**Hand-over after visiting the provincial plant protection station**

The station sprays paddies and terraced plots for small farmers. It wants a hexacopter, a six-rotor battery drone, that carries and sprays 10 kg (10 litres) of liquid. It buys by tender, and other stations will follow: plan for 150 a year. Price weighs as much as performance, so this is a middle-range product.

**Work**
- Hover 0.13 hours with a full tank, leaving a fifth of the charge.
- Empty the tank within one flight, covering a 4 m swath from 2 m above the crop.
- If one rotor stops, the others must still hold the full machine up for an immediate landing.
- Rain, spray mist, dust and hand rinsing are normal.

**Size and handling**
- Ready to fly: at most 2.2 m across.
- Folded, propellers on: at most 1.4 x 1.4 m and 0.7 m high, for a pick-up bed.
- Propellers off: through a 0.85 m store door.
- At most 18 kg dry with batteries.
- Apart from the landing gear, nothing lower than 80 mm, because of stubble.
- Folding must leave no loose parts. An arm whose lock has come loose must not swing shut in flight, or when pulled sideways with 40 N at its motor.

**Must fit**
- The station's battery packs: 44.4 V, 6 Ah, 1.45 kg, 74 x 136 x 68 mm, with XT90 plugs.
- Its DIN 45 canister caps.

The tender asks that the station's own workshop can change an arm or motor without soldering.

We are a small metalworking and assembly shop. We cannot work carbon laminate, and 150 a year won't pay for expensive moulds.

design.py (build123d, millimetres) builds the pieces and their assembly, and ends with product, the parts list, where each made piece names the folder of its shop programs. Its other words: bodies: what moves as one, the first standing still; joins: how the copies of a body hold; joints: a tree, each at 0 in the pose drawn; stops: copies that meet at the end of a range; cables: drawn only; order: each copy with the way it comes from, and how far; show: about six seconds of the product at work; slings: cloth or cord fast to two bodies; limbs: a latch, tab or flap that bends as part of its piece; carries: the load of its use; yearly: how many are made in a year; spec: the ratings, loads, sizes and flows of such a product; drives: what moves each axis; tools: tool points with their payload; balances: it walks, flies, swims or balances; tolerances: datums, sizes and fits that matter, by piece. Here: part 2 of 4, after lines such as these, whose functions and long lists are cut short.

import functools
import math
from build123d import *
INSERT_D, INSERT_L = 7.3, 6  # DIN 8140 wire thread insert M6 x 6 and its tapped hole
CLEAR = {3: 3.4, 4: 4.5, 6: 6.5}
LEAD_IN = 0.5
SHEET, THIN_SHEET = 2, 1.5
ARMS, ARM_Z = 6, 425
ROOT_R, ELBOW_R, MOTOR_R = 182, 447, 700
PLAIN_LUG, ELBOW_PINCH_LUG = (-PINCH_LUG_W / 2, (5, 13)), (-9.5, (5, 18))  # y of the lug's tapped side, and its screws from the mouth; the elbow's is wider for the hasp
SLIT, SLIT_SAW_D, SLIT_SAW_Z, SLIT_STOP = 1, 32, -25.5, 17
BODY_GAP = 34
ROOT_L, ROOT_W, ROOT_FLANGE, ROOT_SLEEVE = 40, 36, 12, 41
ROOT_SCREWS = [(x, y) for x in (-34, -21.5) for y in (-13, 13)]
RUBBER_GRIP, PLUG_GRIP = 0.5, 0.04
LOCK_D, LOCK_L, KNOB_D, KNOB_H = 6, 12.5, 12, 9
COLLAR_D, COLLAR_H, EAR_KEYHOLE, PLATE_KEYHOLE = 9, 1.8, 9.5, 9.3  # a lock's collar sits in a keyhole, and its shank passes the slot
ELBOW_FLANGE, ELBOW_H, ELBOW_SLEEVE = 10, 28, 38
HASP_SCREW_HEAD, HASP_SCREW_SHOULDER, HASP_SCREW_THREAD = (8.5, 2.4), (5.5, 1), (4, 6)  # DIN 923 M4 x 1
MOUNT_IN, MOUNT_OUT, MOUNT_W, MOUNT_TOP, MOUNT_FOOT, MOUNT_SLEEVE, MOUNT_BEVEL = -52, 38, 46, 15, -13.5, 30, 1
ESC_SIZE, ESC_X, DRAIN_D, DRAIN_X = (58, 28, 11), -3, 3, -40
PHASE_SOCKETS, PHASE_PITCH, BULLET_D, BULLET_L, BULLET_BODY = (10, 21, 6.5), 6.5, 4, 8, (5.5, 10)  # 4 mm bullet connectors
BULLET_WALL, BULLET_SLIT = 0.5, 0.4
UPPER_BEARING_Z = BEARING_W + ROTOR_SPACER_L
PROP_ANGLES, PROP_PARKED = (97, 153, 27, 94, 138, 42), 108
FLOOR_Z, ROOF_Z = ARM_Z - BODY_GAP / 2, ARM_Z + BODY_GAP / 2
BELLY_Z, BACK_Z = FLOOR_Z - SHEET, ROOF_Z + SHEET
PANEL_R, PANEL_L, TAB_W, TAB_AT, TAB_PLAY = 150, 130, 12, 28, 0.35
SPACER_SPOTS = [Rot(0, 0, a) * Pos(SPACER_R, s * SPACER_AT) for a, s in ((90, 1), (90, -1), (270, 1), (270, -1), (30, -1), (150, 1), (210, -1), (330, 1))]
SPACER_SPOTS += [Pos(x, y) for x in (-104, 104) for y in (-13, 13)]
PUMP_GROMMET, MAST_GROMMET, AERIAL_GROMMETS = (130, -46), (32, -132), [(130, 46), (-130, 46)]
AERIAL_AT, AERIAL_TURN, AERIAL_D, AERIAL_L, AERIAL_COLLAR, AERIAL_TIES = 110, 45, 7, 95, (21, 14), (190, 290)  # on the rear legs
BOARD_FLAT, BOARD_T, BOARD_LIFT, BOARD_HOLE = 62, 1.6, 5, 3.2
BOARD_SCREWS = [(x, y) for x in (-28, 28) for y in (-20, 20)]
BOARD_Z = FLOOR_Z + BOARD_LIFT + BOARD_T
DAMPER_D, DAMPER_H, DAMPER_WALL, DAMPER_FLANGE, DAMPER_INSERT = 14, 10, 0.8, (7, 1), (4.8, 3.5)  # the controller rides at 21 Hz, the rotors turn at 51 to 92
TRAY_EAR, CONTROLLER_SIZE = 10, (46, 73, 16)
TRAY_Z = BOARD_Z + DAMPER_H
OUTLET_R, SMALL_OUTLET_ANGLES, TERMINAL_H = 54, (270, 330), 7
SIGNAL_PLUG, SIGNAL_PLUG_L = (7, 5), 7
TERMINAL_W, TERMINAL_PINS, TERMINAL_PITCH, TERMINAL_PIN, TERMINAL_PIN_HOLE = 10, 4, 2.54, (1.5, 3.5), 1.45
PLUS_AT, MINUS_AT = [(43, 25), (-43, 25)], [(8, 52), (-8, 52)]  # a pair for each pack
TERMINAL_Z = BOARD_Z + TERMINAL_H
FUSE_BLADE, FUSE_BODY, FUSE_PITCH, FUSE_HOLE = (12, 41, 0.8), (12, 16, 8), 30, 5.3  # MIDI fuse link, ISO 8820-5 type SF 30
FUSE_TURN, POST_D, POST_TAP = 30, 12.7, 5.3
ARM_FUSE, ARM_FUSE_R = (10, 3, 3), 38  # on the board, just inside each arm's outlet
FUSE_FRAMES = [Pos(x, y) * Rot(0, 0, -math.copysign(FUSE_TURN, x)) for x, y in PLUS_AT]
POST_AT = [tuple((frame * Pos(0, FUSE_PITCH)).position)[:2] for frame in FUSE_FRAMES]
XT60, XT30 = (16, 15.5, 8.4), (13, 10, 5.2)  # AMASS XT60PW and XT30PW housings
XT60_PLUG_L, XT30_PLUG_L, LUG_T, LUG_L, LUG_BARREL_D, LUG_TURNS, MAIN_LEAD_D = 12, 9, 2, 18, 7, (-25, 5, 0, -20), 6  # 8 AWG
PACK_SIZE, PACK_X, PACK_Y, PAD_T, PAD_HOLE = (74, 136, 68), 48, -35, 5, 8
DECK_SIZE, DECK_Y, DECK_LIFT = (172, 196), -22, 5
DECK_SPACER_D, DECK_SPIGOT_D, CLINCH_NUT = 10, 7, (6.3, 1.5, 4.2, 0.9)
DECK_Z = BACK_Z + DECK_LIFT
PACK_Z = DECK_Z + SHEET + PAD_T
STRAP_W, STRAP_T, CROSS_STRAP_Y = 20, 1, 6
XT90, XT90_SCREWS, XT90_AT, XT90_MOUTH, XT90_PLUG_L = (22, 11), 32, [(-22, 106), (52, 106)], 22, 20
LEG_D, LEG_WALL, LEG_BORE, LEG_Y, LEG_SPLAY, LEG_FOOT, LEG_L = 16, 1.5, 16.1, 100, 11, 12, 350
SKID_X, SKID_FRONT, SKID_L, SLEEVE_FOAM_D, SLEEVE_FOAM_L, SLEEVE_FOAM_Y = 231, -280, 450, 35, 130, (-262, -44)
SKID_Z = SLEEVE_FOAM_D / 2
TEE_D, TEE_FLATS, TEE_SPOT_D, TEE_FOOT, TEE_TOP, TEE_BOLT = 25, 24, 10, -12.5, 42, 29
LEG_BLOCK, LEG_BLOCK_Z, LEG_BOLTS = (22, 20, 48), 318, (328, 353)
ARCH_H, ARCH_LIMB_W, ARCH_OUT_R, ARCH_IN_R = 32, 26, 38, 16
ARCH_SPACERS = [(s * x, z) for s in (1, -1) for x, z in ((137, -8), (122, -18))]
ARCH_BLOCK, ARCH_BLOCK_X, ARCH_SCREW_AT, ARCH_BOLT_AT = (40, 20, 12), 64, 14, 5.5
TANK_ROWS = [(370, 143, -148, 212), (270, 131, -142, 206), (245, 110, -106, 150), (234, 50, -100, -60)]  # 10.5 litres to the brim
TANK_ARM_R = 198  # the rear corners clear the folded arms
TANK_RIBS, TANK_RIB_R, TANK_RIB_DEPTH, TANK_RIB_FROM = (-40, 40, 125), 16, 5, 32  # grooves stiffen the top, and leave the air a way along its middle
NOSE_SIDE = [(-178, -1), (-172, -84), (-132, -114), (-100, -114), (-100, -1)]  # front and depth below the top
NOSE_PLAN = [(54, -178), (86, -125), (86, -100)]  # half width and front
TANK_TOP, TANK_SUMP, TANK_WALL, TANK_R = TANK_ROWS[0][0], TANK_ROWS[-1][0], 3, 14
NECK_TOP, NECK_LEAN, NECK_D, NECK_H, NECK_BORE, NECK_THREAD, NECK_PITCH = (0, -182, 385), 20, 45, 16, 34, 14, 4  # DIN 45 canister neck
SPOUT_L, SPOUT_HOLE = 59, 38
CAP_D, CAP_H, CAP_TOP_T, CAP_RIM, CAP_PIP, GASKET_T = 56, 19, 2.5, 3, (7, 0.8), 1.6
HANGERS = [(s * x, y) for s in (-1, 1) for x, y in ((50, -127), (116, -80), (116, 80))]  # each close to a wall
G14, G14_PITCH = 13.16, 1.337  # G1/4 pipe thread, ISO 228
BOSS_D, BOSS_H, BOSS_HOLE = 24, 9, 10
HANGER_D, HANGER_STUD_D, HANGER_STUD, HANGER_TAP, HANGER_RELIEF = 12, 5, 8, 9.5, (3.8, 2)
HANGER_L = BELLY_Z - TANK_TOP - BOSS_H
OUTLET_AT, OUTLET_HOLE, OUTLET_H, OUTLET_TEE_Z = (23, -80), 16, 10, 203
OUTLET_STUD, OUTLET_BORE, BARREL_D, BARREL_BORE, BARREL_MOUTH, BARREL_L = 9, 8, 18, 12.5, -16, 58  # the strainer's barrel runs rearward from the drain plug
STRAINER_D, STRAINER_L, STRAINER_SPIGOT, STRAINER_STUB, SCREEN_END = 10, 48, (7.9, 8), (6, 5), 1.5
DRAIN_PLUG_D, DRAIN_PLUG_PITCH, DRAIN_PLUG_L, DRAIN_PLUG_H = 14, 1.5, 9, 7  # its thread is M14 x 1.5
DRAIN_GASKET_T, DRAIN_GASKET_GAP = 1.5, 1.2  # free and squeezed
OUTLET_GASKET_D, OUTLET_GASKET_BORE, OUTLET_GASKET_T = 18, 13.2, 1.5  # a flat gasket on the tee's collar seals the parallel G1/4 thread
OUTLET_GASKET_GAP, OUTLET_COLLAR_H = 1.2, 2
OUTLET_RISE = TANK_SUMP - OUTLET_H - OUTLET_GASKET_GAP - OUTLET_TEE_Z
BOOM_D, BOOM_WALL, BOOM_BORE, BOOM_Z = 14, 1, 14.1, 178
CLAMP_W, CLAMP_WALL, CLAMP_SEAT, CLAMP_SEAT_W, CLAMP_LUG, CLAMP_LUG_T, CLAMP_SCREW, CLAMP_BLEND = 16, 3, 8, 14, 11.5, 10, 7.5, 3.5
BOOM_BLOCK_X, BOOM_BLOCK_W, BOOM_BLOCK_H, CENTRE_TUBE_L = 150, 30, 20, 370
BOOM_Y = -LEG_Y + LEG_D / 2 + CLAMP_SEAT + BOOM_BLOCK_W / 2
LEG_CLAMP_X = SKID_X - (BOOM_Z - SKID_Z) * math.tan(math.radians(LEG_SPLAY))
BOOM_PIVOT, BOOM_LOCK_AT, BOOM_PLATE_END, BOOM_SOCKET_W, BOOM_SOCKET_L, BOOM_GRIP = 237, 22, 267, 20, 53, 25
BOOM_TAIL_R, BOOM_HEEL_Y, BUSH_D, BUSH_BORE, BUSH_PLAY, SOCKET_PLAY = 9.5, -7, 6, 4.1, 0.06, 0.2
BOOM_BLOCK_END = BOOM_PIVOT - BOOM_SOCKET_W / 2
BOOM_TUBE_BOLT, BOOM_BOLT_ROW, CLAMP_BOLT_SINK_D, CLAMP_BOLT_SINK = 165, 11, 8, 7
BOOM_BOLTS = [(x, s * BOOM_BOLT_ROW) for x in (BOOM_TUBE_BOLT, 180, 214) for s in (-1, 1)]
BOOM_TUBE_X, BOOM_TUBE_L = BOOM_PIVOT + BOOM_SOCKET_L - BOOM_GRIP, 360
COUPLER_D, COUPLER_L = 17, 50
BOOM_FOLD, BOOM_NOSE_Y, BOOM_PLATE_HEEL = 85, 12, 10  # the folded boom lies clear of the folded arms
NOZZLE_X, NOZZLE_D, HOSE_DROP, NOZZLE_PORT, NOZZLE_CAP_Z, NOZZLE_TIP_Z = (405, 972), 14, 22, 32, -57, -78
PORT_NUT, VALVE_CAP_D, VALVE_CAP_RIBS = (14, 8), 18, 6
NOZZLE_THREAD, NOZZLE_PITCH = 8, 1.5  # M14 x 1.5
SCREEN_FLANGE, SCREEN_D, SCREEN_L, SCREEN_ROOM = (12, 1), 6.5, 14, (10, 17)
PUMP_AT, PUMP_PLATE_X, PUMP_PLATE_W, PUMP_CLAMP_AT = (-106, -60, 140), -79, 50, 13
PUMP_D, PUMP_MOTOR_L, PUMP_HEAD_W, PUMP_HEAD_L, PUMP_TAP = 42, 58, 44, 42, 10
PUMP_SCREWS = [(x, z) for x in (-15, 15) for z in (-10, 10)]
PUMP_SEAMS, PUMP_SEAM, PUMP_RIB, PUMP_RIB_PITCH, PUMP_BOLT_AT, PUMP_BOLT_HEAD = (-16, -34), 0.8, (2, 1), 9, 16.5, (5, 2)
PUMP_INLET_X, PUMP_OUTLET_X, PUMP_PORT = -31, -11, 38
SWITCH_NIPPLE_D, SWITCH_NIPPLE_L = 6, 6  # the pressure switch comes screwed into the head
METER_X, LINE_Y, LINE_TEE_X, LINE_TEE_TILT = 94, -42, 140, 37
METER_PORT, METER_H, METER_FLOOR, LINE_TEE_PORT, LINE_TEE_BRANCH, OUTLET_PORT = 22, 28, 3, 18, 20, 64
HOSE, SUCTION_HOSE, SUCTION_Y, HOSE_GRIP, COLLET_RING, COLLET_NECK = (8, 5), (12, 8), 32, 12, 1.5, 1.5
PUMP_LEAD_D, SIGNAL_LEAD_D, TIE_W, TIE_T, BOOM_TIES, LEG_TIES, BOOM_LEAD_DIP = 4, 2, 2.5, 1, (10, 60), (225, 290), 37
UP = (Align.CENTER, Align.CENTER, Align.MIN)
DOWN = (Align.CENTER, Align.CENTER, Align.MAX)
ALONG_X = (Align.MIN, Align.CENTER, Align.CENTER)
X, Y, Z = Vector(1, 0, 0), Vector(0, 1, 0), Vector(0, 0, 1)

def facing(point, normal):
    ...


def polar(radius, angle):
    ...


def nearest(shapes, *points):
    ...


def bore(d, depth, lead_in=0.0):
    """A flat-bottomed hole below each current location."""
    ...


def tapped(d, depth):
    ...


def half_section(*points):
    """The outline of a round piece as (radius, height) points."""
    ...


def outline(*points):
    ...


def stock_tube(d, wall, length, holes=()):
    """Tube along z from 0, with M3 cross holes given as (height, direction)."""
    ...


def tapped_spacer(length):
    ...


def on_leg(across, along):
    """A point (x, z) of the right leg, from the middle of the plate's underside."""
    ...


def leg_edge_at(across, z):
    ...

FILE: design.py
def make_arch_plate():
    with BuildPart() as arch:
        half = ARCH_LIMB_W / 2
        right = [leg_edge_at(half, 0), on_leg(half, LEG_BLOCK_Z), on_leg(-half, LEG_BLOCK_Z), leg_edge_at(-half, -ARCH_H)]
        with BuildSketch() as side:
            outline(*right, *[(-x, z) for x, z in reversed(right)])
            for (x, z), radius in zip(right, (ARCH_OUT_R, 3, 3, ARCH_IN_R)):
                fillet(nearest(side.vertices(), (x, z), (-x, z)), radius)
            bolts = [on_leg(0, at) for at in LEG_BOLTS] + [(ARCH_BLOCK_X + s * ARCH_BOLT_AT, -ARCH_BLOCK[2] / 2) for s in (1, -1)]
            with Locations(*[(s * x, z) for x, z in bolts for s in (1, -1)], *ARCH_SPACERS):
                Circle(CLEAR[3] / 2, mode=Mode.SUBTRACT)
        extrude(amount=SHEET)
    return arch.part


def make_arch_spacer():
    return tapped_spacer(LEG_BLOCK[1])


def make_arch_block():
    with BuildPart() as block:
        Box(*ARCH_BLOCK, align=DOWN)
        with GridLocations(2 * ARCH_SCREW_AT, 0, 2, 1):
            bore(4, ARCH_BLOCK[2])
        with Locations(*[facing((s * ARCH_BOLT_AT, ARCH_BLOCK[1] / 2, -ARCH_BLOCK[2] / 2), Y) for s in (1, -1)]):
            bore(CLEAR[3], ARCH_BLOCK[1])
    return block.part


def make_leg_block():
    with BuildPart() as block:
        Box(*LEG_BLOCK, align=UP)
        with Locations(facing((0, 0, 0), -Z)):
            bore(LEG_BORE, LEG_FOOT + LEG_L - LEG_BLOCK_Z, LEAD_IN)
        with Locations(*[facing((0, LEG_BLOCK[1] / 2, at - LEG_BLOCK_Z), Y) for at in LEG_BOLTS]):
            bore(CLEAR[3], LEG_BLOCK[1])
    return block.part


LEG_HOLES = [(TEE_BOLT - LEG_FOOT, X), *[(at - LEG_FOOT, Y) for at in LEG_BOLTS]]
SKID_HOLES = [(s * LEG_Y - SKID_FRONT, X) for s in (-1, 1)]


def make_leg():
    return stock_tube(LEG_D, LEG_WALL, LEG_L, LEG_HOLES)


def make_skid():
    return stock_tube(LEG_D, LEG_WALL, SKID_L, SKID_HOLES)


def make_skid_sleeve():
    return stock_tube(SLEEVE_FOAM_D, (SLEEVE_FOAM_D - LEG_D) / 2, SLEEVE_FOAM_L)


def make_skid_tee():
    with BuildPart() as tee:
        r = TEE_D / 2
        revolve(half_section((0, TEE_FOOT), (r - 2, TEE_FOOT), (r, TEE_FOOT + 2), (r, TEE_TOP - 2), (r - 2, TEE_TOP), (0, TEE_TOP)), Axis.Z)
        with Locations((0, 0, TEE_TOP)):
            bore(LEG_BORE, TEE_TOP - LEG_FOOT, LEAD_IN)
        with Locations(facing((0, r, 0), Y)):
            bore(LEG_BORE, TEE_D)
        with Locations(*[facing((s * TEE_FLATS / 2, 0, z), X * s) for s in (1, -1) for z in (0, TEE_BOLT)]):  # spot faces for the bolts
            Cylinder(TEE_SPOT_D / 2, r, align=UP, mode=Mode.SUBTRACT)
            bore(CLEAR[3], TEE_FLATS / 2)
    return tee.part


# ---------------------------------------------------------------- tank: origin in the middle of its top
def tank_hull(inset):
    def plan(z, points):
        return Face(Wire.make_polygon([(x, y, z - TANK_TOP) for x, y in points]))

    with BuildPart() as groove:
        with BuildSketch(Plane.XZ):
            with Locations((0, 75)):
                SlotCenterToCenter(150, 2 * (TANK_RIB_R + inset), rotation=90)
            split(bisect_by=Plane.YZ)
        revolve(axis=Axis.Z)
    with BuildPart() as main:
        loft([plan(z, [(-w, front), (w, front), (w, rear), (-w, rear)]) for z, w, front, rear in TANK_ROWS], ruled=True)
        with PolarLocations(TANK_ARM_R, 2, 60, 120):
            Box(100, 300, 300, align=ALONG_X, mode=Mode.SUBTRACT)
        if inset:
            offset(amount=-inset, kind=Kind.INTERSECTION)
        fillet(main.edges(), TANK_R - inset)
        with Locations(*[Location(Plane((s * TANK_RIB_FROM, y, TANK_RIB_R - TANK_RIB_DEPTH), Z, X * s)) for y in TANK_RIBS for s in (1, -1)]):
            add(groove, mode=Mode.SUBTRACT)
    with BuildPart() as nose:
        with BuildSketch(Plane.YZ):
            outline(*NOSE_SIDE)
        extrude(amount=100, both=True)
        with BuildSketch():
            outline(*NOSE_PLAN, *[(-x, y) for x, y in reversed(NOSE_PLAN)])
        extrude(amount=-150, mode=Mode.INTERSECT)
        if inset:
            offset(amount=-inset, kind=Kind.INTERSECTION)
        fillet(nose.edges().filter_by(lambda e: e.center().Y < -126), TANK_R - 4 - inset)
    with BuildPart() as neck:
        with Locations(SPOUT * Pos(0, 0, -inset)):
            Cylinder(NECK_D / 2 - inset, SPOUT_L - 2 * inset, align=DOWN)
        fillet(neck.edges().filter_by(GeomType.CIRCLE).sort_by(Axis.Z)[0], TANK_R - inset)
    with BuildPart() as hull:
        add([main.part, nose.part, neck.part])
    return hull.part


NECK = Pos(Vector(NECK_TOP) - Z * TANK_TOP) * Rot(NECK_LEAN, 0, 0)
SPOUT = NECK * Pos(0, 0, -NECK_H)


def make_tank():
    with BuildPart() as tank:
        add(tank_hull(0))
        add(tank_hull(TANK_WALL), mode=Mode.SUBTRACT)
        with Locations(SPOUT):
            bore(SPOUT_HOLE, TANK_WALL + 0.5)
        with Locations(*HANGERS):
            bore(BOSS_HOLE, 2 * TANK_WALL)
        with Locations(facing((*OUTLET_AT, TANK_SUMP - TANK_TOP), -Z)):
            bore(OUTLET_HOLE, 2 * TANK_WALL)
    return tank.part


def make_tank_hanger():
    with BuildPart() as hanger:
        r, neck, neck_l, post = HANGER_STUD_D / 2, HANGER_RELIEF[0] / 2, HANGER_RELIEF[1], HANGER_D / 2
        revolve(half_section((0, -HANGER_STUD), (r - 0.6, -HANGER_STUD), (r, 0.6 - HANGER_STUD), (r, -neck_l), (neck, -neck_l), (neck, 0),
                             (post, 0), (post, HANGER_L - 0.5), (post - 0.5, HANGER_L), (0, HANGER_L)), Axis.Z)
        with Locations((0, 0, HANGER_L)):
            tapped(4, HANGER_TAP)
    return hanger.part


def make_tank_boss():
    with BuildPart() as boss:
        revolve(half_section((0, -TANK_WALL), (BOSS_HOLE / 2, -TANK_WALL), (BOSS_HOLE / 2, 0), (BOSS_D / 2, 0), (BOSS_D / 2, 2.5), (7, 3.5), (7, BOSS_H), (0, BOSS_H)), Axis.Z)
        with Locations((0, 0, BOSS_H)):
            bore(HANGER_STUD_D, BOSS_H + 0.5)
    return boss.part


def make_filler_neck():
    with BuildPart() as neck:
        inner, outer, foot = NECK_BORE / 2, NECK_D / 2, -NECK_H - TANK_WALL
        revolve(half_section((inner, 0), (outer, 0), (outer, -NECK_H), (SPOUT_HOLE / 2, -NECK_H), (SPOUT_HOLE / 2, foot), (inner, foot)), Axis.Z)
    return neck.part


def make_tank_outlet():
    with BuildPart() as outlet:
        revolve(half_section((G14 / 2, TANK_WALL), (OUTLET_HOLE / 2, TANK_WALL), (OUTLET_HOLE / 2, 0), (14, 0), (14, -3), (10, -4), (10, -OUTLET_H), (G14 / 2, -OUTLET_H)), Axis.Z)
    return outlet.part


def screen_cage(outer_d, inner_d, start, end):
    """A closed tube along z with four windows; the gauze in them isn't drawn"""
    revolve(half_section((inner_d / 2, 0), (outer_d / 2, 0), (outer_d / 2, end + SCREEN_END), (0, end + SCREEN_END), (0, end), (inner_d / 2, end)), Axis.Z)
    with Locations((0, 0, start)), PolarLocations(0, 2, angular_range=180):
        Box(outer_d, 0.6 * inner_d, end - start, align=UP, mode=Mode.SUBTRACT)


def make_tank_strainer():
    """Lies in the outlet tee's barrel, and comes out to the front on the drain plug; its spigot slides into the passage to the pump."""
    with BuildPart() as strainer:
        spigot, inner, tip = STRAINER_SPIGOT[0] / 2, STRAINER_SPIGOT[0] / 2 - 0.8, -STRAINER_SPIGOT[1]
        screen_cage(STRAINER_D, OUTLET_BORE, 4, STRAINER_L)
        revolve(half_section((inner, 1), (STRAINER_D / 2, 1), (STRAINER_D / 2, 0), (spigot, 0), (spigot, tip + 1), (spigot - LEAD_IN, tip), (inner, tip)), Axis.Z)
        with Locations((0, 0, STRAINER_L + SCREEN_END)):
            Cylinder((STRAINER_STUB[0] + PLUG_GRIP) / 2, STRAINER_STUB[1], align=UP)
    return strainer.part


def make_drain_plug():
    with BuildPart() as plug:
        Cylinder(BARREL_D / 2, DRAIN_PLUG_H, align=UP)
        fillet(plug.edges().sort_by(Axis.Z)[-1], 1.5)
        with Locations((0, 0, 1.5)), PolarLocations(BARREL_D / 2 + 0.5, 10):
            Cylinder(1.5, DRAIN_PLUG_H, align=UP, mode=Mode.SUBTRACT)
        Cylinder(DRAIN_PLUG_D / 2, DRAIN_PLUG_L, align=DOWN)
        with Locations(facing((0, 0, -DRAIN_PLUG_L), -Z)):
            bore(STRAINER_STUB[0], STRAINER_STUB[1] + LEAD_IN, LEAD_IN)
    return plug.part


def make_filler_cap():
    with BuildPart() as cap:
        top = GASKET_T + CAP_TOP_T
        Cylinder(CAP_D / 2 - 1.5, CAP_H, align=DOWN)
        fillet(cap.edges().sort_by(Axis.Z)[-1], 3)
        with Locations((0, 0, -4)), PolarLocations(CAP_D / 2 - 1.6, 18):
            Cylinder(1.5, CAP_H - 4, align=DOWN)
        with Locations((0, 0, -CAP_H)):
            Cylinder(CAP_D / 2, CAP_RIM, align=UP)
        Cylinder(CAP_PIP[0] / 2, CAP_PIP[1], align=UP)
        with Locations((0, 0, -CAP_TOP_T)):
            bore(NECK_D, CAP_H)
        with Locations((0, 0, CAP_PIP[1])):
            bore(1.5, top)  # vent
    return cap.part


def make_cap_gasket():
    return stock_tube(NECK_D - 0.5, (NECK_D - 0.5 - NECK_BORE) / 2, 2)


# ---------------------------------------------------------------- boom
def clamp(d):
    """A pinch ring round z, with its lugs toward +x and an M4 seat toward +y."""
    with BuildPart() as ring:
        r = d / 2
        with BuildSketch() as plan:
            Circle(r + CLAMP_WALL)
            Rectangle(CLAMP_SEAT_W, r + CLAMP_SEAT, align=(Align.CENTER, Align.MIN))
            Rectangle(r + CLAMP_LUG, CLAMP_LUG_T, align=(Align.MIN, Align.CENTER))
            with Locations((CLAMP_SEAT_W / 2, CLAMP_LUG_T / 2)):
                Rectangle(4, 4, align=(Align.MAX, Align.MIN))
            outline((0, 0), (r + CLAMP_WALL, CLAMP_LUG_T / 2), (CLAMP_SEAT_W / 2, r + CLAMP_WALL))
            fillet(nearest(plan.vertices(), (r + 2, -CLAMP_LUG_T / 2), (-CLAMP_SEAT_W / 2, r), (r + CLAMP_WALL, CLAMP_LUG_T / 2), (CLAMP_SEAT_W / 2, r + CLAMP_WALL)), CLAMP_BLEND)
            fillet(plan.vertices().group_by(Axis.X)[-1] + plan.vertices().group_by(Axis.Y)[-1], 1)
        extrude(amount=CLAMP_W / 2, both=True)
        with Locations((0, 0, CLAMP_W / 2)):
            bore(d + 0.1, CLAMP_W, 0.3)
        Box(r + CLAMP_LUG, SLIT, CLAMP_W, align=ALONG_X, mode=Mode.SUBTRACT)
        with Locations(facing((0, r + CLAMP_SEAT, 0), Y)):
            bore(4, r + CLAMP_SEAT)
        with Locations(clamp_screw_spot(d)):
            bore(CLEAR[3], CLAMP_LUG_T / 2)
            bore(3, CLAMP_LUG_T)
    return ring.part


def clamp_screw_spot(d):
    return facing((d / 2 + CLAMP_SCREW, CLAMP_LUG_T / 2, 0), Y)


def make_leg_clamp():
    return clamp(LEG_D)


def make_boom_clamp():
    return clamp(BOOM_D)


BOOM_PLATE_BOLTS = [(x - BOOM_PIVOT, y) for x, y in [(BOOM_TUBE_BOLT, 0), *BOOM_BOLTS]]
CENTRE_TUBE_HOLES = [(CENTRE_TUBE_L / 2 + s * BOOM_TUBE_BOLT, X) for s in (-1, 1)]


def make_boom_block():
    """Origin on the fold's axis, as for the plates and the socket."""
    with BuildPart() as block:
        with Locations((BOOM_BLOCK_X - BOOM_PIVOT, 0, 0)):
            Box(BOOM_BLOCK_END - BOOM_BLOCK_X, BOOM_BLOCK_W, BOOM_BLOCK_H, align=ALONG_X)
        fillet(block.edges().filter_by(Axis.Z), 1)
        with Locations(facing((BOOM_BLOCK_X - BOOM_PIVOT, 0, 0), -X)):
            bore(BOOM_BORE, CENTRE_TUBE_L / 2 - BOOM_BLOCK_X + 0.5, LEAD_IN)
        with Locations(*BOOM_PLATE_BOLTS):
            Hole(CLEAR[3] / 2)
        with Locations(facing((LEG_CLAMP_X - BOOM_PIVOT, BOOM_BLOCK_W / 2, 0), Y)):
            bore(CLAMP_BOLT_SINK_D, CLAMP_BOLT_SINK)
            bore(CLEAR[4], BOOM_BLOCK_W)
    return block.part


def make_boom_plate():
    """The lock screw runs in the arc, and its collar drops into a keyhole at either end."""
    with BuildPart() as plate:
        reach, half, start = BOOM_PLATE_END - BOOM_PIVOT, BOOM_BLOCK_W / 2, BOOM_BLOCK_X - BOOM_PIVOT
        with BuildSketch() as plan:
            with BuildLine():
                Polyline((0, reach), (-BOOM_PLATE_HEEL, reach), (-BOOM_PLATE_HEEL, half), (start, half), (start, -half), (reach, -half), (reach, 0))
                CenterArc((0, 0), reach, 0, 90)
            make_face()
            fillet(nearest(plan.vertices(), (reach, -half), (-BOOM_PLATE_HEEL, reach), (-BOOM_PLATE_HEEL, half)), 5)
            fillet(plan.vertices().group_by(Axis.X)[0], 1)
            for spots, d in ((BOOM_PLATE_BOLTS, CLEAR[3]), ([(0, 0)], CLEAR[4]), ([polar(BOOM_LOCK_AT, a) for a in (0, BOOM_FOLD)], PLATE_KEYHOLE)):
                with Locations(*spots):
                    Circle(d / 2, mode=Mode.SUBTRACT)
            with BuildLine(mode=Mode.PRIVATE) as arc:
                CenterArc((0, 0), BOOM_LOCK_AT, 0, BOOM_FOLD)
            SlotArc(arc.edge(), CLEAR[LOCK_D], mode=Mode.SUBTRACT)
        extrude(amount=SHEET)
    return plate.part


def make_boom_socket():
    with BuildPart() as socket:
        half = BOOM_SOCKET_W / 2
        heel = Vector(-half, BOOM_HEEL_Y)
        blend = math.degrees(math.atan2(heel.Y, heel.X) - math.acos(BOOM_TAIL_R / heel.length))
        foot, nose = [Vector(-half, y).rotate(Axis.Z, -BOOM_FOLD) for y in (0, BOOM_NOSE_Y)]
        with BuildSketch():  # the square heel meets the block when the boom is out, the nose on the flank when it is folded
            Circle(BOOM_TAIL_R)
            outline((-half, -half), (BOOM_SOCKET_L, -half), (BOOM_SOCKET_L, half), (2 * nose.X, half), (nose.X, nose.Y), (foot.X, foot.Y),
                    polar(BOOM_TAIL_R, 180 - BOOM_FOLD + math.degrees(math.acos(BOOM_TAIL_R / half))), polar(BOOM_TAIL_R, blend), (heel.X, heel.Y))
        extrude(amount=(BOOM_BLOCK_H - SOCKET_PLAY) / 2, both=True)
        with Locations((0, 0, (BOOM_BLOCK_H - SOCKET_PLAY) / 2)):
            bore(BUSH_D, BOOM_BLOCK_H, 0.3)
        with Locations((BOOM_LOCK_AT, 0)):
            Hole(INSERT_D / 2)
        with Locations(facing((BOOM_SOCKET_L, 0, 0), X)):
            bore(BOOM_BORE, BOOM_GRIP, LEAD_IN)
    return socket.part


def make_pivot_bush():
    with BuildPart() as bush:
        Cylinder((BUSH_D - BUSH_PLAY) / 2, BOOM_BLOCK_H, align=UP)
        chamfer(bush.edges().filter_by(GeomType.CIRCLE), 0.3)
        Hole(BUSH_BORE / 2)
    return bush.part


def make_centre_tube():
    return stock_tube(BOOM_D, BOOM_WALL, CENTRE_TUBE_L, CENTRE_TUBE_HOLES)


def make_boom_tube():
    return stock_tube(BOOM_D, BOOM_WALL, BOOM_TUBE_L)


def make_boom_coupler():
    with BuildPart() as coupler:
        Cylinder(COUPLER_D / 2, COUPLER_L, align=UP)
        chamfer(coupler.edges().filter_by(GeomType.CIRCLE), 0.5)
        Hole(BOOM_BORE / 2)
    return coupler.part


def make_pump_plate():
    """Origin on the pump's axis, y up."""
    with BuildPart() as plate:
        rise = BOOM_Z - PUMP_AT[2]
        with BuildSketch():
            with Locations((0, -18)):
                RectangleRounded(PUMP_PLATE_W, rise + 27, 4, align=(Align.CENTER, Align.MIN))
            with Locations(*PUMP_SCREWS, (-PUMP_CLAMP_AT, rise), (PUMP_CLAMP_AT, rise)):
                Circle(CLEAR[4] / 2, mode=Mode.SUBTRACT)
        extrude(amount=SHEET)
    return plate.part


# ---------------------------------------------------------------- bought units of the liquid circuit
def ports(*mouths):
    """Push-in ports with their release rings, from the current origin, each given as (direction, length, hose)."""
    for way, length, (d, _) in mouths:
        with Locations(facing(way * length, way)):
            Cylinder(d / 2 + 2.5, COLLET_RING, align=DOWN)
            Cylinder(d / 2 + 1, length, align=DOWN)
            with Locations((0, 0, -COLLET_RING - COLLET_NECK)):
                Cylinder(d / 2 + 2.5, length - COLLET_RING - COLLET_NECK, align=DOWN)
    for way, length, (d, inside) in mouths:
        with Locations(facing(way * length, way)):
            bore(d - PLUG_GRIP, HOSE_GRIP)
            bore(inside, length + inside / 3)


PUMP_FOOT_Y = BOOM_Y - BOOM_D / 2 - CLAMP_SEAT - PUMP_AT[1]
PUMP_FOOT_X = PUMP_PLATE_X - PUMP_AT[0]


def make_pump_motor():
    with BuildPart() as motor:
        with Locations(facing((0, 0, 0), X)):
            Cylinder(PUMP_D / 2, PUMP_MOTOR_L, align=UP)
        fillet(motor.edges().sort_by(Axis.X)[-1], 4)
        with Locations((PUMP_FOOT_X, PUMP_FOOT_Y, 0)):
            Box(42, 14, 30, align=(Align.CENTER, Align.MIN, Align.CENTER))
        with Locations(facing((0, 0, 0), -X)):
            bore(21, 42)
            bore(6.05, 52)
        with Locations(*[facing((PUMP_FOOT_X + x, PUMP_FOOT_Y, z), -Y) for x, z in PUMP_SCREWS]):
            bore(4, PUMP_TAP)
    return motor.part


def make_pump_rotor():
    with BuildPart() as rotor:
        with Locations(facing((0, 0, 0), X)):
            with Locations((0, 0, 0.1)):
                Cylinder(10, 41.8, align=UP)
            Cylinder(3, 51, align=UP)
            with Locations((0, 0, 0.1)):
                Cylinder(3, 2.1, align=DOWN)
            with Locations((1.5, 0, -2)):  # the eccentric that works the diaphragm
                Cylinder(6, 5, align=DOWN)
    return rotor.part


def make_pump_head():
    with BuildPart() as head:
        with BuildSketch(Plane.YZ):
            RectangleRounded(PUMP_HEAD_W, PUMP_HEAD_W, 10)
        extrude(amount=-PUMP_HEAD_L)
        for k in range(3):  # ribs on top, in front and below
            with Locations(Rot(90 * k, 0, 0) * Pos(-PUMP_HEAD_L / 2, 0, PUMP_HEAD_W / 2)), GridLocations(0, PUMP_RIB_PITCH, 1, 3):
                Box(PUMP_HEAD_L - 4, *PUMP_RIB, align=UP)
        with BuildSketch(*[Plane.YZ.offset(x) for x in PUMP_SEAMS]):  # between diaphragm housing, valve plate and cover
            Circle(PUMP_HEAD_W)
            RectangleRounded(PUMP_HEAD_W - 2 * PUMP_SEAM, PUMP_HEAD_W - 2 * PUMP_SEAM, 10 - PUMP_SEAM, mode=Mode.SUBTRACT)
        extrude(amount=PUMP_SEAM / 2, both=True, mode=Mode.SUBTRACT)
        with Locations(facing((-PUMP_HEAD_L, 0, 0), -X)), GridLocations(2 * PUMP_BOLT_AT, 2 * PUMP_BOLT_AT, 2, 2):  # the cover's screws
            Cylinder(PUMP_BOLT_HEAD[0] / 2, PUMP_BOLT_HEAD[1], align=UP)
            with Locations((0, 0, PUMP_BOLT_HEAD[1])):
                Box(PUMP_BOLT_HEAD[0], 0.8, 1, align=DOWN, mode=Mode.SUBTRACT)
        with Locations((-26, -12, -20)):  # the valve chamber's bowl
            Cylinder(8, 14, align=DOWN)
        for x, hose in ((PUMP_INLET_X, SUCTION_HOSE), (PUMP_OUTLET_X, HOSE)):
            with Locations((x, 12, 0)):
                ports((Y, PUMP_PORT - 12, hose))
        with Locations(((PUMP_INLET_X + PUMP_OUTLET_X) / 2, 13, 0)):
            Box(PUMP_OUTLET_X - PUMP_INLET_X, 6, 8, mode=Mode.SUBTRACT)
        with Locations(facing((0, 0, 0), X)):
            bore(6.05, 1.5)
            with Locations((0, 0, -1.5)):
                bore(16, 6)
        with Locations(facing((-PUMP_HEAD_L, 0, 0), -X)):
            bore(SWITCH_NIPPLE_D, SWITCH_NIPPLE_L + 2)
    return head.part


def make_pump_switch():
    with BuildPart() as switch:
        with BuildSketch(Plane.YZ.offset(-PUMP_HEAD_L)):
            RectangleRounded(28, 28, 2)
        extrude(amount=-11)
        fillet(switch.edges().group_by(Axis.X)[0], 1.5)
        with Locations(facing((-PUMP_HEAD_L, 0, 0), X)):
            Cylinder(SWITCH_NIPPLE_D / 2, SWITCH_NIPPLE_L, align=UP)
    return switch.part


def make_outlet_tee():
    """Liquid falls into the barrel round the strainer, and leaves from inside it to the rear; the dirt runs out at the plug."""
    with BuildPart() as tee:
        rise, mouth = OUTLET_RISE, facing(Y * BARREL_MOUTH, -Y)
        Cylinder(8, rise, align=UP)
        with Locations(Z * rise):
            Cylinder(OUTLET_GASKET_D / 2, OUTLET_COLLAR_H, align=DOWN)
        Cylinder(G14 / 2, rise + OUTLET_STUD, align=UP)
        with Locations(mouth):
            Cylinder(BARREL_D / 2, BARREL_L + 3, align=DOWN)
        ports((Y, OUTLET_PORT, SUCTION_HOSE))
        with Locations(mouth):
            bore(BARREL_BORE, BARREL_L)
            bore(DRAIN_PLUG_D, DRAIN_PLUG_L + 1)
        Cylinder(OUTLET_BORE / 2, rise + OUTLET_STUD, align=UP, mode=Mode.SUBTRACT)
    return tee.part


def make_line_tee():
    with BuildPart() as tee:
        branch = facing(Y * LINE_TEE_BRANCH, Y)
        with Locations(branch):
            Cylinder(6, LINE_TEE_BRANCH, align=DOWN)
        ports((X, LINE_TEE_PORT, HOSE), (-X, LINE_TEE_PORT, HOSE))
        with Locations(branch):
            bore(HOSE[0] - PLUG_GRIP, HOSE_GRIP)
            bore(4.5, LINE_TEE_BRANCH)
    return tee.part


def make_flow_meter():
    """Origin on the clamp's seat."""
    with BuildPart() as meter:
        with BuildSketch():
            with Locations((0, 9)):
                RectangleRounded(22, 40, 5)
        extrude(amount=-METER_H)
        with Locations((0, LINE_Y - BOOM_Y, BOOM_D / 2 + CLAMP_SEAT - HOSE_DROP)):
            ports((X, METER_PORT, HOSE), (-X, METER_PORT, HOSE))
        bore(CLEAR[4], METER_H)
        with Locations((0, 0, -METER_FLOOR)):
            bore(9, METER_H)
    return meter.part


def make_nozzle_body(ways):
    """Origin on the boom's axis; a swivelling M4 stud on top, an anti-drip valve on the side."""
    with BuildPart() as nozzle:
        seat = -BOOM_D / 2 - CLAMP_SEAT
        revolve(half_section((0, seat + 6), (2, seat + 6), (2, seat), (NOZZLE_D / 2, seat), (NOZZLE_D / 2, NOZZLE_CAP_Z - NOZZLE_THREAD), (0, NOZZLE_CAP_Z - NOZZLE_THREAD)), Axis.Z)
        with Locations(facing((0, 0, -36), Vector(ways[0], 0, -0.75))):
            Cylinder(6.5, 24, align=UP)
            with Locations((0, 0, 21)):
                Cylinder(VALVE_CAP_D / 2, 10, align=UP)
                with PolarLocations(VALVE_CAP_D / 2, VALVE_CAP_RIBS):
                    Cylinder(2, 10, align=UP)
        with BuildSketch(*[Plane((way * (NOZZLE_PORT - COLLET_RING - COLLET_NECK), 0, -HOSE_DROP), Y, X * -way) for way in ways]):  # the ports' nuts
            RegularPolygon(PORT_NUT[0] / 2, 6, major_radius=False)
        extrude(amount=PORT_NUT[1])
        with Locations((0, 0, -HOSE_DROP)):
            ports(*[(X * way, NOZZLE_PORT, HOSE) for way in ways])
            bore(4, 60)
        with Locations(facing((0, 0, NOZZLE_CAP_Z - NOZZLE_THREAD), -Z)):  # the screen's seat
            bore(SCREEN_FLANGE[0] + 0.1, SCREEN_FLANGE[1])
            bore(*SCREEN_ROOM)
    return nozzle.part


def make_nozzle_screen():
    with BuildPart() as screen:
        screen_cage(SCREEN_D, 4, 2, SCREEN_L)
        revolve(half_section((2, 0), (SCREEN_FLANGE[0] / 2, 0), (SCREEN_FLANGE[0] / 2, SCREEN_FLANGE[1]), (2, SCREEN_FLANGE[1])), Axis.Z)
    return screen.part


def make_nozzle_tip():
    with BuildPart() as tip:
        h, seat = NOZZLE_TIP_Z - NOZZLE_CAP_Z, NOZZLE_D / 2
        revolve(half_section((seat, 0), (9.5, 0), (9.5, -10), (6, -15), (4.5, h + 1), (3.5, h), (0.5, h), (0.5, h + 2), (2, h + 4), (2, -NOZZLE_THREAD), (seat, -NOZZLE_THREAD)), Axis.Z)
        with Locations((0, 0, h)):
            Box(12, 1, 2, mode=Mode.SUBTRACT)
    return tip.part

def make_hose(size, bend, *points):
    """Origin at the first point."""
    with BuildPart() as hose:
        points = [Vector(p) - Vector(points[0]) for p in points]
        with BuildLine() as path:
            FilletPolyline(*points, radius=bend) if len(points) > 2 else Line(*points)
        with BuildSketch(Plane((0, 0, 0), z_dir=points[1])):
            Circle(size[0] / 2)
            Circle(size[1] / 2, mode=Mode.SUBTRACT)
        sweep(path=path.wire())
    return hose.part


def make_plug(d, grip, head_d, head_h):
    with BuildPart() as plug:
        Cylinder(head_d / 2, head_h, align=UP)
        fillet(plug.edges().sort_by(Axis.Z)[-1], head_h / 2)
        Cylinder(d / 2, grip, align=DOWN)
    return plug.part


# ---------------------------------------------------------------- bought electrics
def signal_port(way, aside):
    """A socket in the side of the flight controller that looks this way."""
    across = Y if way.X else X
    return Location(Plane(Vector(way.X * CONTROLLER_SIZE[0], way.Y * CONTROLLER_SIZE[1], CONTROLLER_SIZE[2]) / 2 + across * aside, across, way))


SIGNAL_PORTS = {name: signal_port(way, aside) for name, way, aside in (
    ("M1", X, 0), ("M2", X, 19), ("M3", -X, 19), ("M4", -X, 0), ("M5", -X, -19), ("M6", X, -19), ("pump", X, -9.5), ("meter", X, -28.5),
    ("power", -Y, 4.5), ("satellite", -Y, 14), ("receiver", Y, -5), ("lamp", Y, 5))}
PHASE_PORTS = [facing((ESC_SIZE[0] / 2 - PHASE_SOCKETS[0], k * PHASE_PITCH, ESC_SIZE[2] + PHASE_SOCKETS[2] / 2), -X) for k in (-1, 0, 1)]


def rounded_box(size, radius):
    with BuildPart() as box:
        Box(*size, align=UP)
        fillet(box.edges().filter_by(Axis.Z), radius)
    return box.part


def make_flight_controller():
    with BuildPart() as controller:
        add(rounded_box(CONTROLLER_SIZE, 4))
        with Locations(*SIGNAL_PORTS.values()):
            Box(SIGNAL_PLUG[0] - 3, SIGNAL_PLUG[1] - 3, 5, align=DOWN, mode=Mode.SUBTRACT)
    return controller.part


def make_speed_controller():
    with BuildPart() as controller:
        add(rounded_box(ESC_SIZE, 3))
        with Locations((ESC_SIZE[0] / 2, 0, ESC_SIZE[2])):
            Box(*PHASE_SOCKETS, align=(Align.MAX, Align.CENTER, Align.MIN))
        with Locations(*PHASE_PORTS):
            bore(BULLET_D, BULLET_L + LEAD_IN)
    return controller.part


def make_battery():
    with BuildPart() as pack:
        Box(*PACK_SIZE, align=UP)
        fillet(pack.edges(), 4)
    return pack.part


def make_strap():
    with BuildPart() as strap:
        under = SHEET + PAD_T
        with BuildSketch(Plane.YZ):
            for grow, mode in ((STRAP_T, Mode.ADD), (0, Mode.SUBTRACT)):
                top, foot, half = PACK_SIZE[2] + grow, -under - grow, PACK_SIZE[1] / 2 + grow
                with BuildSketch(mode=mode) as loop:
                    outline((-half, foot), (half, foot), (half, top), (-half, top))
                    fillet(loop.vertices().group_by(Axis.Y)[-1], 4 + grow)
                    fillet(loop.vertices().group_by(Axis.Y)[0], 0.8 + grow)
        extrude(amount=STRAP_W / 2, both=True)
    return strap.part


def make_cross_strap():
    """Round both packs and the deck, over their own straps."""
    with BuildPart() as strap:
        deck, side, over, top = DECK_Z - PACK_Z, PACK_X + PACK_SIZE[0] / 2, PACK_X + STRAP_W / 2, PACK_SIZE[2]
        right = [(over, deck - STRAP_T), (DECK_SIZE[0] / 2, deck), (DECK_SIZE[0] / 2, deck + SHEET), (side, top), (over, top + STRAP_T)]
        with BuildSketch(mode=Mode.PRIVATE) as inside:
            outline(*right, *[(-x, z) for x, z in reversed(right)])
            fillet(nearest(inside.vertices(), (side, top), (-side, top)), 4)
        with BuildSketch(Plane.XZ):
            offset(inside.sketch, STRAP_T)
            add(inside.sketch, mode=Mode.SUBTRACT)
        extrude(amount=STRAP_W / 2, both=True)
    return strap.part


def make_buckle():
    with BuildPart() as buckle:
        with BuildSketch():
            RectangleRounded(STRAP_W + 6, 22, 4)
            with GridLocations(0, 9, 1, 2):
                RectangleRounded(STRAP_W, 6, 1.5, mode=Mode.SUBTRACT)
        extrude(amount=3)
    return buckle.part


def make_battery_socket():
    with BuildPart() as socket:
        with BuildSketch():
            SlotOverall(XT90_SCREWS + 9, XT90[1] + 3)
            with GridLocations(XT90_SCREWS, 0, 2, 1):
                Circle(1.5, mode=Mode.SUBTRACT)
        extrude(amount=6)
        with BuildSketch(Plane.XY.offset(-10)):
            RectangleRounded(*XT90, 1.5)
        extrude(amount=10 + XT90_MOUTH)
        with Locations((0, 0, XT90_MOUTH)):
            Box(XT90[0] - 3, XT90[1] - 3, 12, align=DOWN, mode=Mode.SUBTRACT)
    return socket.part


def make_cable_plug(size, length):
    """Origin on the socket's mouth, the nose toward -z."""
    with BuildPart() as plug:
        with BuildSketch():
            RectangleRounded(*size, 1.5)
        extrude(amount=length)
        Box(size[0] - 3 + PLUG_GRIP, size[1] - 3 + PLUG_GRIP, 0.6 * length, align=DOWN)
    return plug.part


def make_bullet_plug():
    """A thin brass shell: a solder cup, and a pin that is slit into four springy leaves; these are drawn as they lie in the socket."""
    with BuildPart() as plug:
        Cylinder(BULLET_BODY[0] / 2, BULLET_BODY[1], align=UP)
        Cylinder(BULLET_D / 2, BULLET_L, align=DOWN)
        chamfer(plug.edges().sort_by(Axis.Z)[0], BULLET_WALL / 2)
        bore(BULLET_D - 2 * BULLET_WALL, BULLET_L)
        with Locations((0, 0, BULLET_BODY[1])):
            bore(BULLET_D, BULLET_BODY[1] - BULLET_WALL)
        with Locations((0, 0, -1)), PolarLocations(0, 2, angular_range=180):
            Box(2 * BULLET_D, BULLET_SLIT, BULLET_L, align=DOWN, mode=Mode.SUBTRACT)
    return plug.part


def make_board_socket(size):
    with BuildPart() as socket:
        Box(*size, align=UP)
        with Locations((size[0] / 2, 0, size[2] / 2)):
            Box(8, size[1] - 3, size[2] - 3, align=(Align.MAX, Align.CENTER, Align.CENTER), mode=Mode.SUBTRACT)
    return socket.part


def make_terminal():
    """Its square pins, 1.6 across the corners, bite into the plated holes; they are drawn round"""
    with BuildPart() as terminal:
        Box(TERMINAL_W, TERMINAL_W, TERMINAL_H, align=UP)
        with Locations((0, 0, TERMINAL_H)):
            bore(4, TERMINAL_H - LEAD_IN)
        with GridLocations(TERMINAL_PITCH, TERMINAL_PITCH, TERMINAL_PINS, TERMINAL_PINS):
            Cylinder(TERMINAL_PIN[0] / 2, TERMINAL_PIN[1], align=DOWN)
    return terminal.part


def make_cable_lug():
    with BuildPart() as lug:
        with BuildSketch():
            with Locations((0, 3.5)):
                SlotOverall(17, 10, rotation=90)
            Circle(2.15, mode=Mode.SUBTRACT)
        extrude(amount=LUG_T)
        with Locations(facing((0, LUG_L, LUG_BARREL_D / 2), Y)):
            Cylinder(LUG_BARREL_D / 2, 10, align=DOWN)
    return lug.part


def make_main_fuse():
    with BuildPart() as fuse:
        with BuildSketch():
            RectangleRounded(*FUSE_BLADE[:2], 3)
            with GridLocations(0, FUSE_PITCH, 1, 2):
                Circle(FUSE_HOLE / 2, mode=Mode.SUBTRACT)
        extrude(amount=FUSE_BLADE[2])
        with Locations((0, 0, FUSE_BLADE[2] / 2)):
            Box(*FUSE_BODY)
    return fuse.part


def make_fuse_post():
    with BuildPart() as post:
        with BuildSketch():
            RegularPolygon(POST_D / 2, 6, major_radius=False)
        extrude(amount=TERMINAL_Z - FLOOR_Z)
        with Locations(facing((0, 0, 0), -Z), Pos(0, 0, TERMINAL_Z - FLOOR_Z)):
            bore(4, POST_TAP)
    return post.part


def make_damper():
    """A hollow, vented ball on two flanged inserts, which meet only in a hard landing."""
    with BuildPart() as damper:
        ball = DAMPER_H - 2 * DAMPER_FLANGE[1]
        with BuildSketch(Plane.XZ):
            with Locations((0, DAMPER_H / 2)):
                SlotOverall(DAMPER_D, ball)
                SlotOverall(DAMPER_D - 2 * DAMPER_WALL, ball - 2 * DAMPER_WALL, mode=Mode.SUBTRACT)
            split(bisect_by=Plane.YZ)
        revolve(axis=Axis.Z)
        with BuildSketch(Plane.XY, Plane.XY.offset(DAMPER_H - DAMPER_FLANGE[1])):
            RegularPolygon(DAMPER_FLANGE[0] / 2, 6, major_radius=False)
        extrude(amount=DAMPER_FLANGE[1])
        with Locations(facing((0, 0, 0), -Z), Pos(0, 0, DAMPER_H)):
            Cylinder(DAMPER_INSERT[0] / 2, DAMPER_INSERT[1], align=DOWN)
            bore(3, DAMPER_INSERT[1])
        with Locations(facing((0, DAMPER_D / 2, DAMPER_H / 2), Y)):
            bore(1, 2 * DAMPER_WALL)
    return damper.part


def make_grommet(hole, lead_d):
    with BuildPart() as grommet:
        inner, neck, lip = lead_d / 2, hole / 2, hole / 2 + 1
        revolve(half_section((inner, -1.5), (lip, -1.5), (lip, 0), (neck, 0), (neck, SHEET), (lip, SHEET), (lip, SHEET + 1.5), (inner, SHEET + 1.5)), Axis.Z)
    return grommet.part


def make_wire_bush(hole, bundle_d, length, lip=0.5):
    """Slit down one side, so that it goes round leads that have their plugs on; the slit is pressed shut and isn't drawn"""
    with BuildPart() as bush:
        inner, outer = bundle_d / 2, (hole + RUBBER_GRIP) / 2
        flange = [(inner, 1), (outer + lip, 1), (outer + lip, 0)] if lip else [(inner, 0)]
        revolve(half_section(*flange, (outer, 0), (outer, -length), (inner, -length)), Axis.Z)
    return bush.part


def lead_spots(tube_d):
    """Where the pump's lead and two signal leads lie on the +y side of a tube, as (x, y)."""
    r = tube_d / 2 + SIGNAL_LEAD_D / 2
    aside = math.degrees((PUMP_LEAD_D + SIGNAL_LEAD_D) / 2 / r)
    return [(0, (tube_d + PUMP_LEAD_D) / 2), polar(r, 90 + aside), polar(r, 90 - aside)]


def make_cable_tie(tube_d, lead_d):
    with BuildPart() as tie:
        r = tube_d / 2
        lean = math.degrees(math.asin(1 - lead_d / r))
        with BuildSketch():
            for grow, mode in ((TIE_T, Mode.ADD), (0, Mode.SUBTRACT)):
                (x0, y0), (x1, y1) = polar(r + grow, lean), polar(lead_d + grow, lean)
                with BuildSketch(mode=mode):
                    Circle(r + grow)
                    outline((x0, y0), (x1, r + y1), (-x1, r + y1), (-x0, y0))
                    with Locations((0, r)):
                        Circle(lead_d + grow)
        extrude(amount=TIE_W / 2, both=True)
        with Locations((-r - TIE_T / 2, 0)):
            Box(3.5, 4, TIE_W + 2, align=(Align.MAX, Align.CENTER, Align.CENTER))
    return tie.part


def make_aerial():
    """A rubber collar round a leg along z, with the whip along x."""
    with BuildPart() as aerial:
        Cylinder(AERIAL_COLLAR[0] / 2, AERIAL_COLLAR[1])
        with Locations(facing((0, 0, 0), X)):
            Cylinder(AERIAL_D / 2, AERIAL_L, align=UP)
        fillet(aerial.edges().sort_by(Axis.X)[-1], 2)
        Hole((LEG_D - RUBBER_GRIP) / 2)
    return aerial.part


def make_puck(d, h):
    with BuildPart() as puck:
        Cylinder(d / 2, h, align=UP)
        fillet(puck.edges().sort_by(Axis.Z)[-1], h / 2)
    return puck.part


# ---------------------------------------------------------------- standard parts
def make_screw(standard, d, length):
    with BuildPart() as screw:
        if standard == "ISO4762":
            head, high, key = {3: (5.5, 3, 2.5), 4: (7, 4, 3)}[d]
            Cylinder(head / 2, high, align=UP)
            chamfer(screw.edges().sort_by(Axis.Z)[-1], high / 10)
        else:
            head, high, key = {3: (5.7, 1.65, 2), 4: (7.6, 2.2, 2.5), 5: (9.5, 2.75, 3)}[d]
            with BuildSketch(Plane.XZ):
                with BuildLine():
                    Polyline((0.62 * key, high), (0, high), (0, 0), (head / 2, 0), (head / 2, 0.15 * high))
                    RadiusArc((head / 2, 0.15 * high), (0.62 * key, high), -0.6 * head)
                make_face()
            revolve(axis=Axis.Z)
        Cylinder(d / 2, length, align=DOWN)
        with BuildSketch(Plane.XY.offset(high)):
            RegularPolygon(key / 2, 6, major_radius=False)
        extrude(amount=-0.55 * high, mode=Mode.SUBTRACT)
    return screw.part


def make_hasp_screw():
    with BuildPart() as screw:
        (head, high), (shoulder, long), (d, length) = HASP_SCREW_HEAD, HASP_SCREW_SHOULDER, HASP_SCREW_THREAD
        revolve(half_section((0, -length), (d / 2, -length), (d / 2, 0), (shoulder / 2, 0), (shoulder / 2, long), (head / 2, long), (head / 2, long + high), (0, long + high)), Axis.Z)
        fillet(screw.edges().filter_by(GeomType.CIRCLE).sort_by(Axis.Z)[-1], high / 4)
        with Locations((0, 0, long + high)):
            Box(head, 1, high / 2, align=DOWN, mode=Mode.SUBTRACT)
    return screw.part


def make_lock_nut(d):
    with BuildPart() as nut:
        flats, hexagon, high = {3: (5.5, 2.4, 4), 4: (7, 3.2, 5)}[d]
        with BuildSketch():
            RegularPolygon(flats / 2, 6, major_radius=False)
        extrude(amount=hexagon)
        with Locations((0, 0, hexagon)):
            Cone(0.47 * flats, 0.4 * flats, high - hexagon, align=UP)
        Hole(d / 2)
    return nut.part


def make_dowel(d, length):
    with BuildPart() as dowel:
        Cylinder(d / 2, length, align=UP)
        chamfer(dowel.edges().filter_by(GeomType.CIRCLE), d / 10)
    return dowel.part


def make_clinch_nut():
    with BuildPart() as nut:
        body_d, body_h, shank_d, shank_l = CLINCH_NUT
        Cylinder(body_d / 2, body_h, align=UP)
        Cylinder(shank_d / 2, shank_l, align=DOWN)
        Hole(3 / 2)
    return nut.part


def make_stud(d, length):
    with BuildPart() as stud:
        Cylinder(d / 2, length, align=UP)
        chamfer(stud.edges().sort_by(Axis.Z)[-1], 0.12 * d)
    return stud.part


def make_ring(outside, inside, high):
    return stock_tube(outside, (outside - inside) / 2, high)


# ---------------------------------------------------------------- where each copy stands
def each(outer, *inner):
    return [a * b for a in outer for b in inner]


def spots(points, z, way=Z):
    return [facing((x, y, z), way) for x, y in points]


def through(bolts, grip):
    """The nuts of these bolts."""
    return each(bolts, Pos(0, 0, -grip) * Rot(180, 0, 0))


OUTWARD = Rot(0, 90, 0)
ARM = [Pos(0, 0, ARM_Z) * Rot(0, 0, 360 / ARMS * k) for k in range(ARMS)]
ROOT, ELBOW, MOUNT = [each(ARM, Pos(r, 0, 0)) for r in (ROOT_R, ELBOW_R, MOTOR_R)]
MOTOR = each(MOUNT, Pos(0, 0, MOUNT_TOP))
ROTOR = [motor * Rot(0, 0, angle - 360 / ARMS * k) for k, (motor, angle) in enumerate(zip(MOTOR, PROP_ANGLES))]
HANDS = [1, -1] * (ARMS // 2)  # neighbours turn opposite ways
ARCH = [Pos(0, y, BELLY_Z) for y in (-LEG_Y, LEG_Y)]
ARCH_SCREW_SPOTS = [(s * ARCH_BLOCK_X + t * ARCH_SCREW_AT, y) for y in (-LEG_Y, LEG_Y) for s in (1, -1) for t in (1, -1)]
LEG = [Pos(s * SKID_X, y, SKID_Z) * Rot(0, -s * LEG_SPLAY, 0) for y in (-LEG_Y, LEG_Y) for s in (1, -1)]
SKID = [leg * Pos(0, LEG_Y, 0) for leg in LEG[:2]]
BOOM_AXIS = Pos(0, BOOM_Y, BOOM_Z)
SIDES = (1, -1)
FOLD = [BOOM_AXIS * Pos(s * BOOM_PIVOT, 0, 0) * Rot(0, 90 - 90 * s, 0) for s in SIDES]
UPRIGHT_FOLD = [BOOM_AXIS * Rot(0, 0, 90 - 90 * s) * Pos(BOOM_PIVOT, 0, 0) for s in SIDES]
WING = [BOOM_AXIS * Rot(0, 0, 90 - 90 * s) for s in SIDES]
SEAT_DOWN, SEAT_FORWARD = Location(Plane((0, 0, 0), -Y, X)), Location(Plane((0, 0, 0), Z, X))
NOZZLE = [BOOM_AXIS * Pos(s * x, 0, 0) for s in SIDES for x in NOZZLE_X]
TANK, PUMP = Pos(0, 0, TANK_TOP), Pos(PUMP_AT)
PUMP_PLATE = Location(Plane((PUMP_PLATE_X, PUMP_AT[1] + PUMP_FOOT_Y, PUMP_AT[2]), X, -Y))
METER = BOOM_AXIS * Pos(METER_X, 0, -BOOM_D / 2 - CLAMP_SEAT)
LINE_Z = BOOM_Z - HOSE_DROP
LINE_TEE = Pos(LINE_TEE_X, LINE_Y, LINE_Z) * Rot(-LINE_TEE_TILT, 0, 0)
PACK = [Pos(s * PACK_X, PACK_Y, PACK_Z) for s in (-1, 1)]
OUTLET = [Pos(0, 0, BOARD_Z) * Rot(0, 0, 360 / ARMS * k) * Pos(OUTLET_R, 0, 0) for k in range(ARMS)]
SMALL_OUTLET = [Pos(0, 0, BOARD_Z) * Rot(0, 0, a) * Pos(OUTLET_R, 0, 0) for a in SMALL_OUTLET_ANGLES]
PLUG_IN = Location(Plane((0, 0, 0), Y, X))
LUGS = [spot * Rot(0, 0, turn) for spot, turn in zip(spots(MINUS_AT, TERMINAL_Z) + spots(POST_AT, TERMINAL_Z + FUSE_BLADE[2]), LUG_TURNS)]
TERMINAL_WASHERS = each(LUGS, Pos(0, 0, LUG_T)) + spots(PLUS_AT, TERMINAL_Z + FUSE_BLADE[2])
CONTROLLER, ESC = Pos(0, 0, TRAY_Z + THIN_SHEET), each(MOUNT, Pos(ESC_X, 0, MOUNT_FOOT))
BEARINGS = each(MOTOR, Pos(0, 0, 0), Pos(0, 0, UPPER_BEARING_Z))
SOCKETS = [(0, ROOT_FLANGE, ROOT_FLANGE + ROOT_SLEEVE, PLAIN_LUG), *[(1, way * ELBOW_FLANGE, way * (ELBOW_FLANGE + ELBOW_SLEEVE), ELBOW_PINCH_LUG) for way in (-1, 1)],
           (2, MOUNT_IN, MOUNT_IN - MOUNT_SLEEVE, PLAIN_LUG)]
SOCKETS = [(frames[k], *socket) for frames in zip(ROOT, ELBOW, MOUNT) for k, *socket in SOCKETS]
DRAIN_PLUG = facing((OUTLET_AT[0], OUTLET_AT[1] + BARREL_MOUTH - DRAIN_GASKET_GAP, OUTLET_TEE_Z), -Y)
BOOM_LEADS = BOOM_AXIS * Rot(-BOOM_LEAD_DIP, 0, 0) * OUTWARD

BRANCH = (LINE_TEE * Pos(0, 58, 0)).position
NOZZLE_END = NOZZLE_X[0] - NOZZLE_PORT + HOSE_GRIP
PORT_Y, PUMP_Z = PUMP_AT[1] + PUMP_PORT - HOSE_GRIP, PUMP_AT[2]
HOSES = {  # size, bend radius, corners of the run
    "Suction hose": (SUCTION_HOSE, 30, (OUTLET_AT[0], OUTLET_AT[1] + OUTLET_PORT - HOSE_GRIP, OUTLET_TEE_Z), (OUTLET_AT[0], SUCTION_Y, OUTLET_TEE_Z),
                     (PUMP_AT[0] + PUMP_INLET_X, SUCTION_Y, PUMP_Z), (PUMP_AT[0] + PUMP_INLET_X, PORT_Y, PUMP_Z)),
    "Pump hose": (HOSE, 20, (PUMP_AT[0] + PUMP_OUTLET_X, PORT_Y, PUMP_Z), (PUMP_AT[0] + PUMP_OUTLET_X, 2, PUMP_Z), (-40, 2, PUMP_Z), (30, LINE_Y, LINE_Z),
                  (METER_X - METER_PORT + HOSE_GRIP, LINE_Y, LINE_Z)),
    "Meter hose": (HOSE, 0, (METER_X + METER_PORT - HOSE_GRIP, LINE_Y, LINE_Z), (LINE_TEE_X - LINE_TEE_PORT + HOSE_GRIP, LINE_Y, LINE_Z)),
    "Right feed hose": (HOSE, 60, (LINE_TEE_X + LINE_TEE_PORT - HOSE_GRIP, LINE_Y, LINE_Z), (240, LINE_Y, LINE_Z), (320, BOOM_Y, LINE_Z), (NOZZLE_END, BOOM_Y, LINE_Z)),
    "Left feed hose": (HOSE, 30, tuple((LINE_TEE * Pos(0, LINE_TEE_BRANCH - HOSE_GRIP, 0)).position), tuple(BRANCH), (-190, BRANCH.Y, BRANCH.Z), (-320, BOOM_Y, LINE_Z), (-NOZZLE_END, BOOM_Y, LINE_Z)),
    "Boom hose": (HOSE, 0, (NOZZLE_X[0] + NOZZLE_PORT - HOSE_GRIP, 0, -HOSE_DROP), (NOZZLE_X[1] - NOZZLE_PORT + HOSE_GRIP, 0, -HOSE_DROP))}

ARCH_GRIP, BOOM_STACK = LEG_BLOCK[1] + 2 * SHEET, BOOM_BLOCK_H + 2 * SHEET
ARCH_BOLTS = [facing(p.position - Y * ARCH_GRIP / 2, -Y) for arch, legs in zip(ARCH, (LEG[:2], LEG[2:]))
              for p in each(legs, *[Pos(0, 0, z) for z in LEG_BOLTS]) + each([arch], *[Pos(s * ARCH_BLOCK_X + t * ARCH_BOLT_AT, 0, -ARCH_BLOCK[2] / 2) for s in SIDES for t in SIDES])]
TEE_BOLTS = [leg * facing((s * TEE_FLATS / 2, 0, z), X * s) for z in (TEE_BOLT, 0) for leg, s in zip(LEG, SIDES * 2)]
FOLD_BOLTS = each(UPRIGHT_FOLD, *spots(BOOM_PLATE_BOLTS, BOOM_STACK / 2))
PIVOT_BOLTS = each(UPRIGHT_FOLD, Pos(0, 0, BOOM_STACK / 2))
LEG_CLAMPS = each(LEG[:2], Pos(0, 0, (BOOM_Z - SKID_Z) / math.cos(math.radians(LEG_SPLAY))))
LEG_CLAMPS = [LEG_CLAMPS[0] * Rot(0, 180, 0), LEG_CLAMPS[1]]
BOOM_CLAMPS = [*each(NOZZLE, SEAT_DOWN), BOOM_AXIS * Pos(METER_X, 0, 0) * SEAT_DOWN, *[BOOM_AXIS * Pos(PUMP_PLATE_X + s * PUMP_CLAMP_AT, 0, 0) * SEAT_FORWARD for s in SIDES]]
PANELS = [Pos(0, 0, ARM_Z) * Rot(0, 0, 30 + 360 / ARMS * k) * Location(Plane((PANEL_R - SHEET / 2, 0, 0), Y, X)) for k in range(ARMS)]
SPACER_POINTS = [(p.position.X, p.position.Y) for p in SPACER_SPOTS]

PLACES = {
    "Bottom plate": [Pos(0, 0, BELLY_Z)],
    "Top plate": [Pos(0, 0, ROOF_Z)],
    "Side panel": PANELS,
    "Body spacer": spots(SPACER_POINTS, FLOOR_Z),
    "Hanger pillar": spots(HANGERS, FLOOR_Z),
    "Plate screw, thread lock": [p for s in (-1, 1) for p in each(ROOT, *spots(ROOT_SCREWS, s * (BODY_GAP / 2 + SHEET), Z * s)) + spots(SPACER_POINTS, ARM_Z + s * (BODY_GAP / 2 + SHEET), Z * s)],
    "Grommet": [Pos(*PUMP_GROMMET, BELLY_Z)],
    "Lead grommet": [Pos(*MAST_GROMMET, ROOF_Z), *spots(AERIAL_GROMMETS, BELLY_Z)],
    "Board spacer": spots(BOARD_SCREWS, FLOOR_Z),
    "Board screw, thread lock": spots(BOARD_SCREWS, BELLY_Z, -Z),
    "Distribution board": [Pos(0, 0, BOARD_Z - BOARD_T)],
    "Arm socket": OUTLET,
    "Arm fuse": each(OUTLET, Pos(ARM_FUSE_R - OUTLET_R, 0, 0)),
    "Arm plug": each(OUTLET, Pos(XT60[0] / 2, 0, XT60[2] / 2) * PLUG_IN),
    "Small socket": SMALL_OUTLET,
    "Small plug": each(SMALL_OUTLET, Pos(XT30[0] / 2, 0, XT30[2] / 2) * PLUG_IN),
    "Power terminal": spots(PLUS_AT + MINUS_AT, BOARD_Z),
    "Fuse post": each(FUSE_FRAMES, Pos(0, FUSE_PITCH, FLOOR_Z)),
    "Post screw, thread lock": spots(POST_AT, BELLY_Z, -Z),
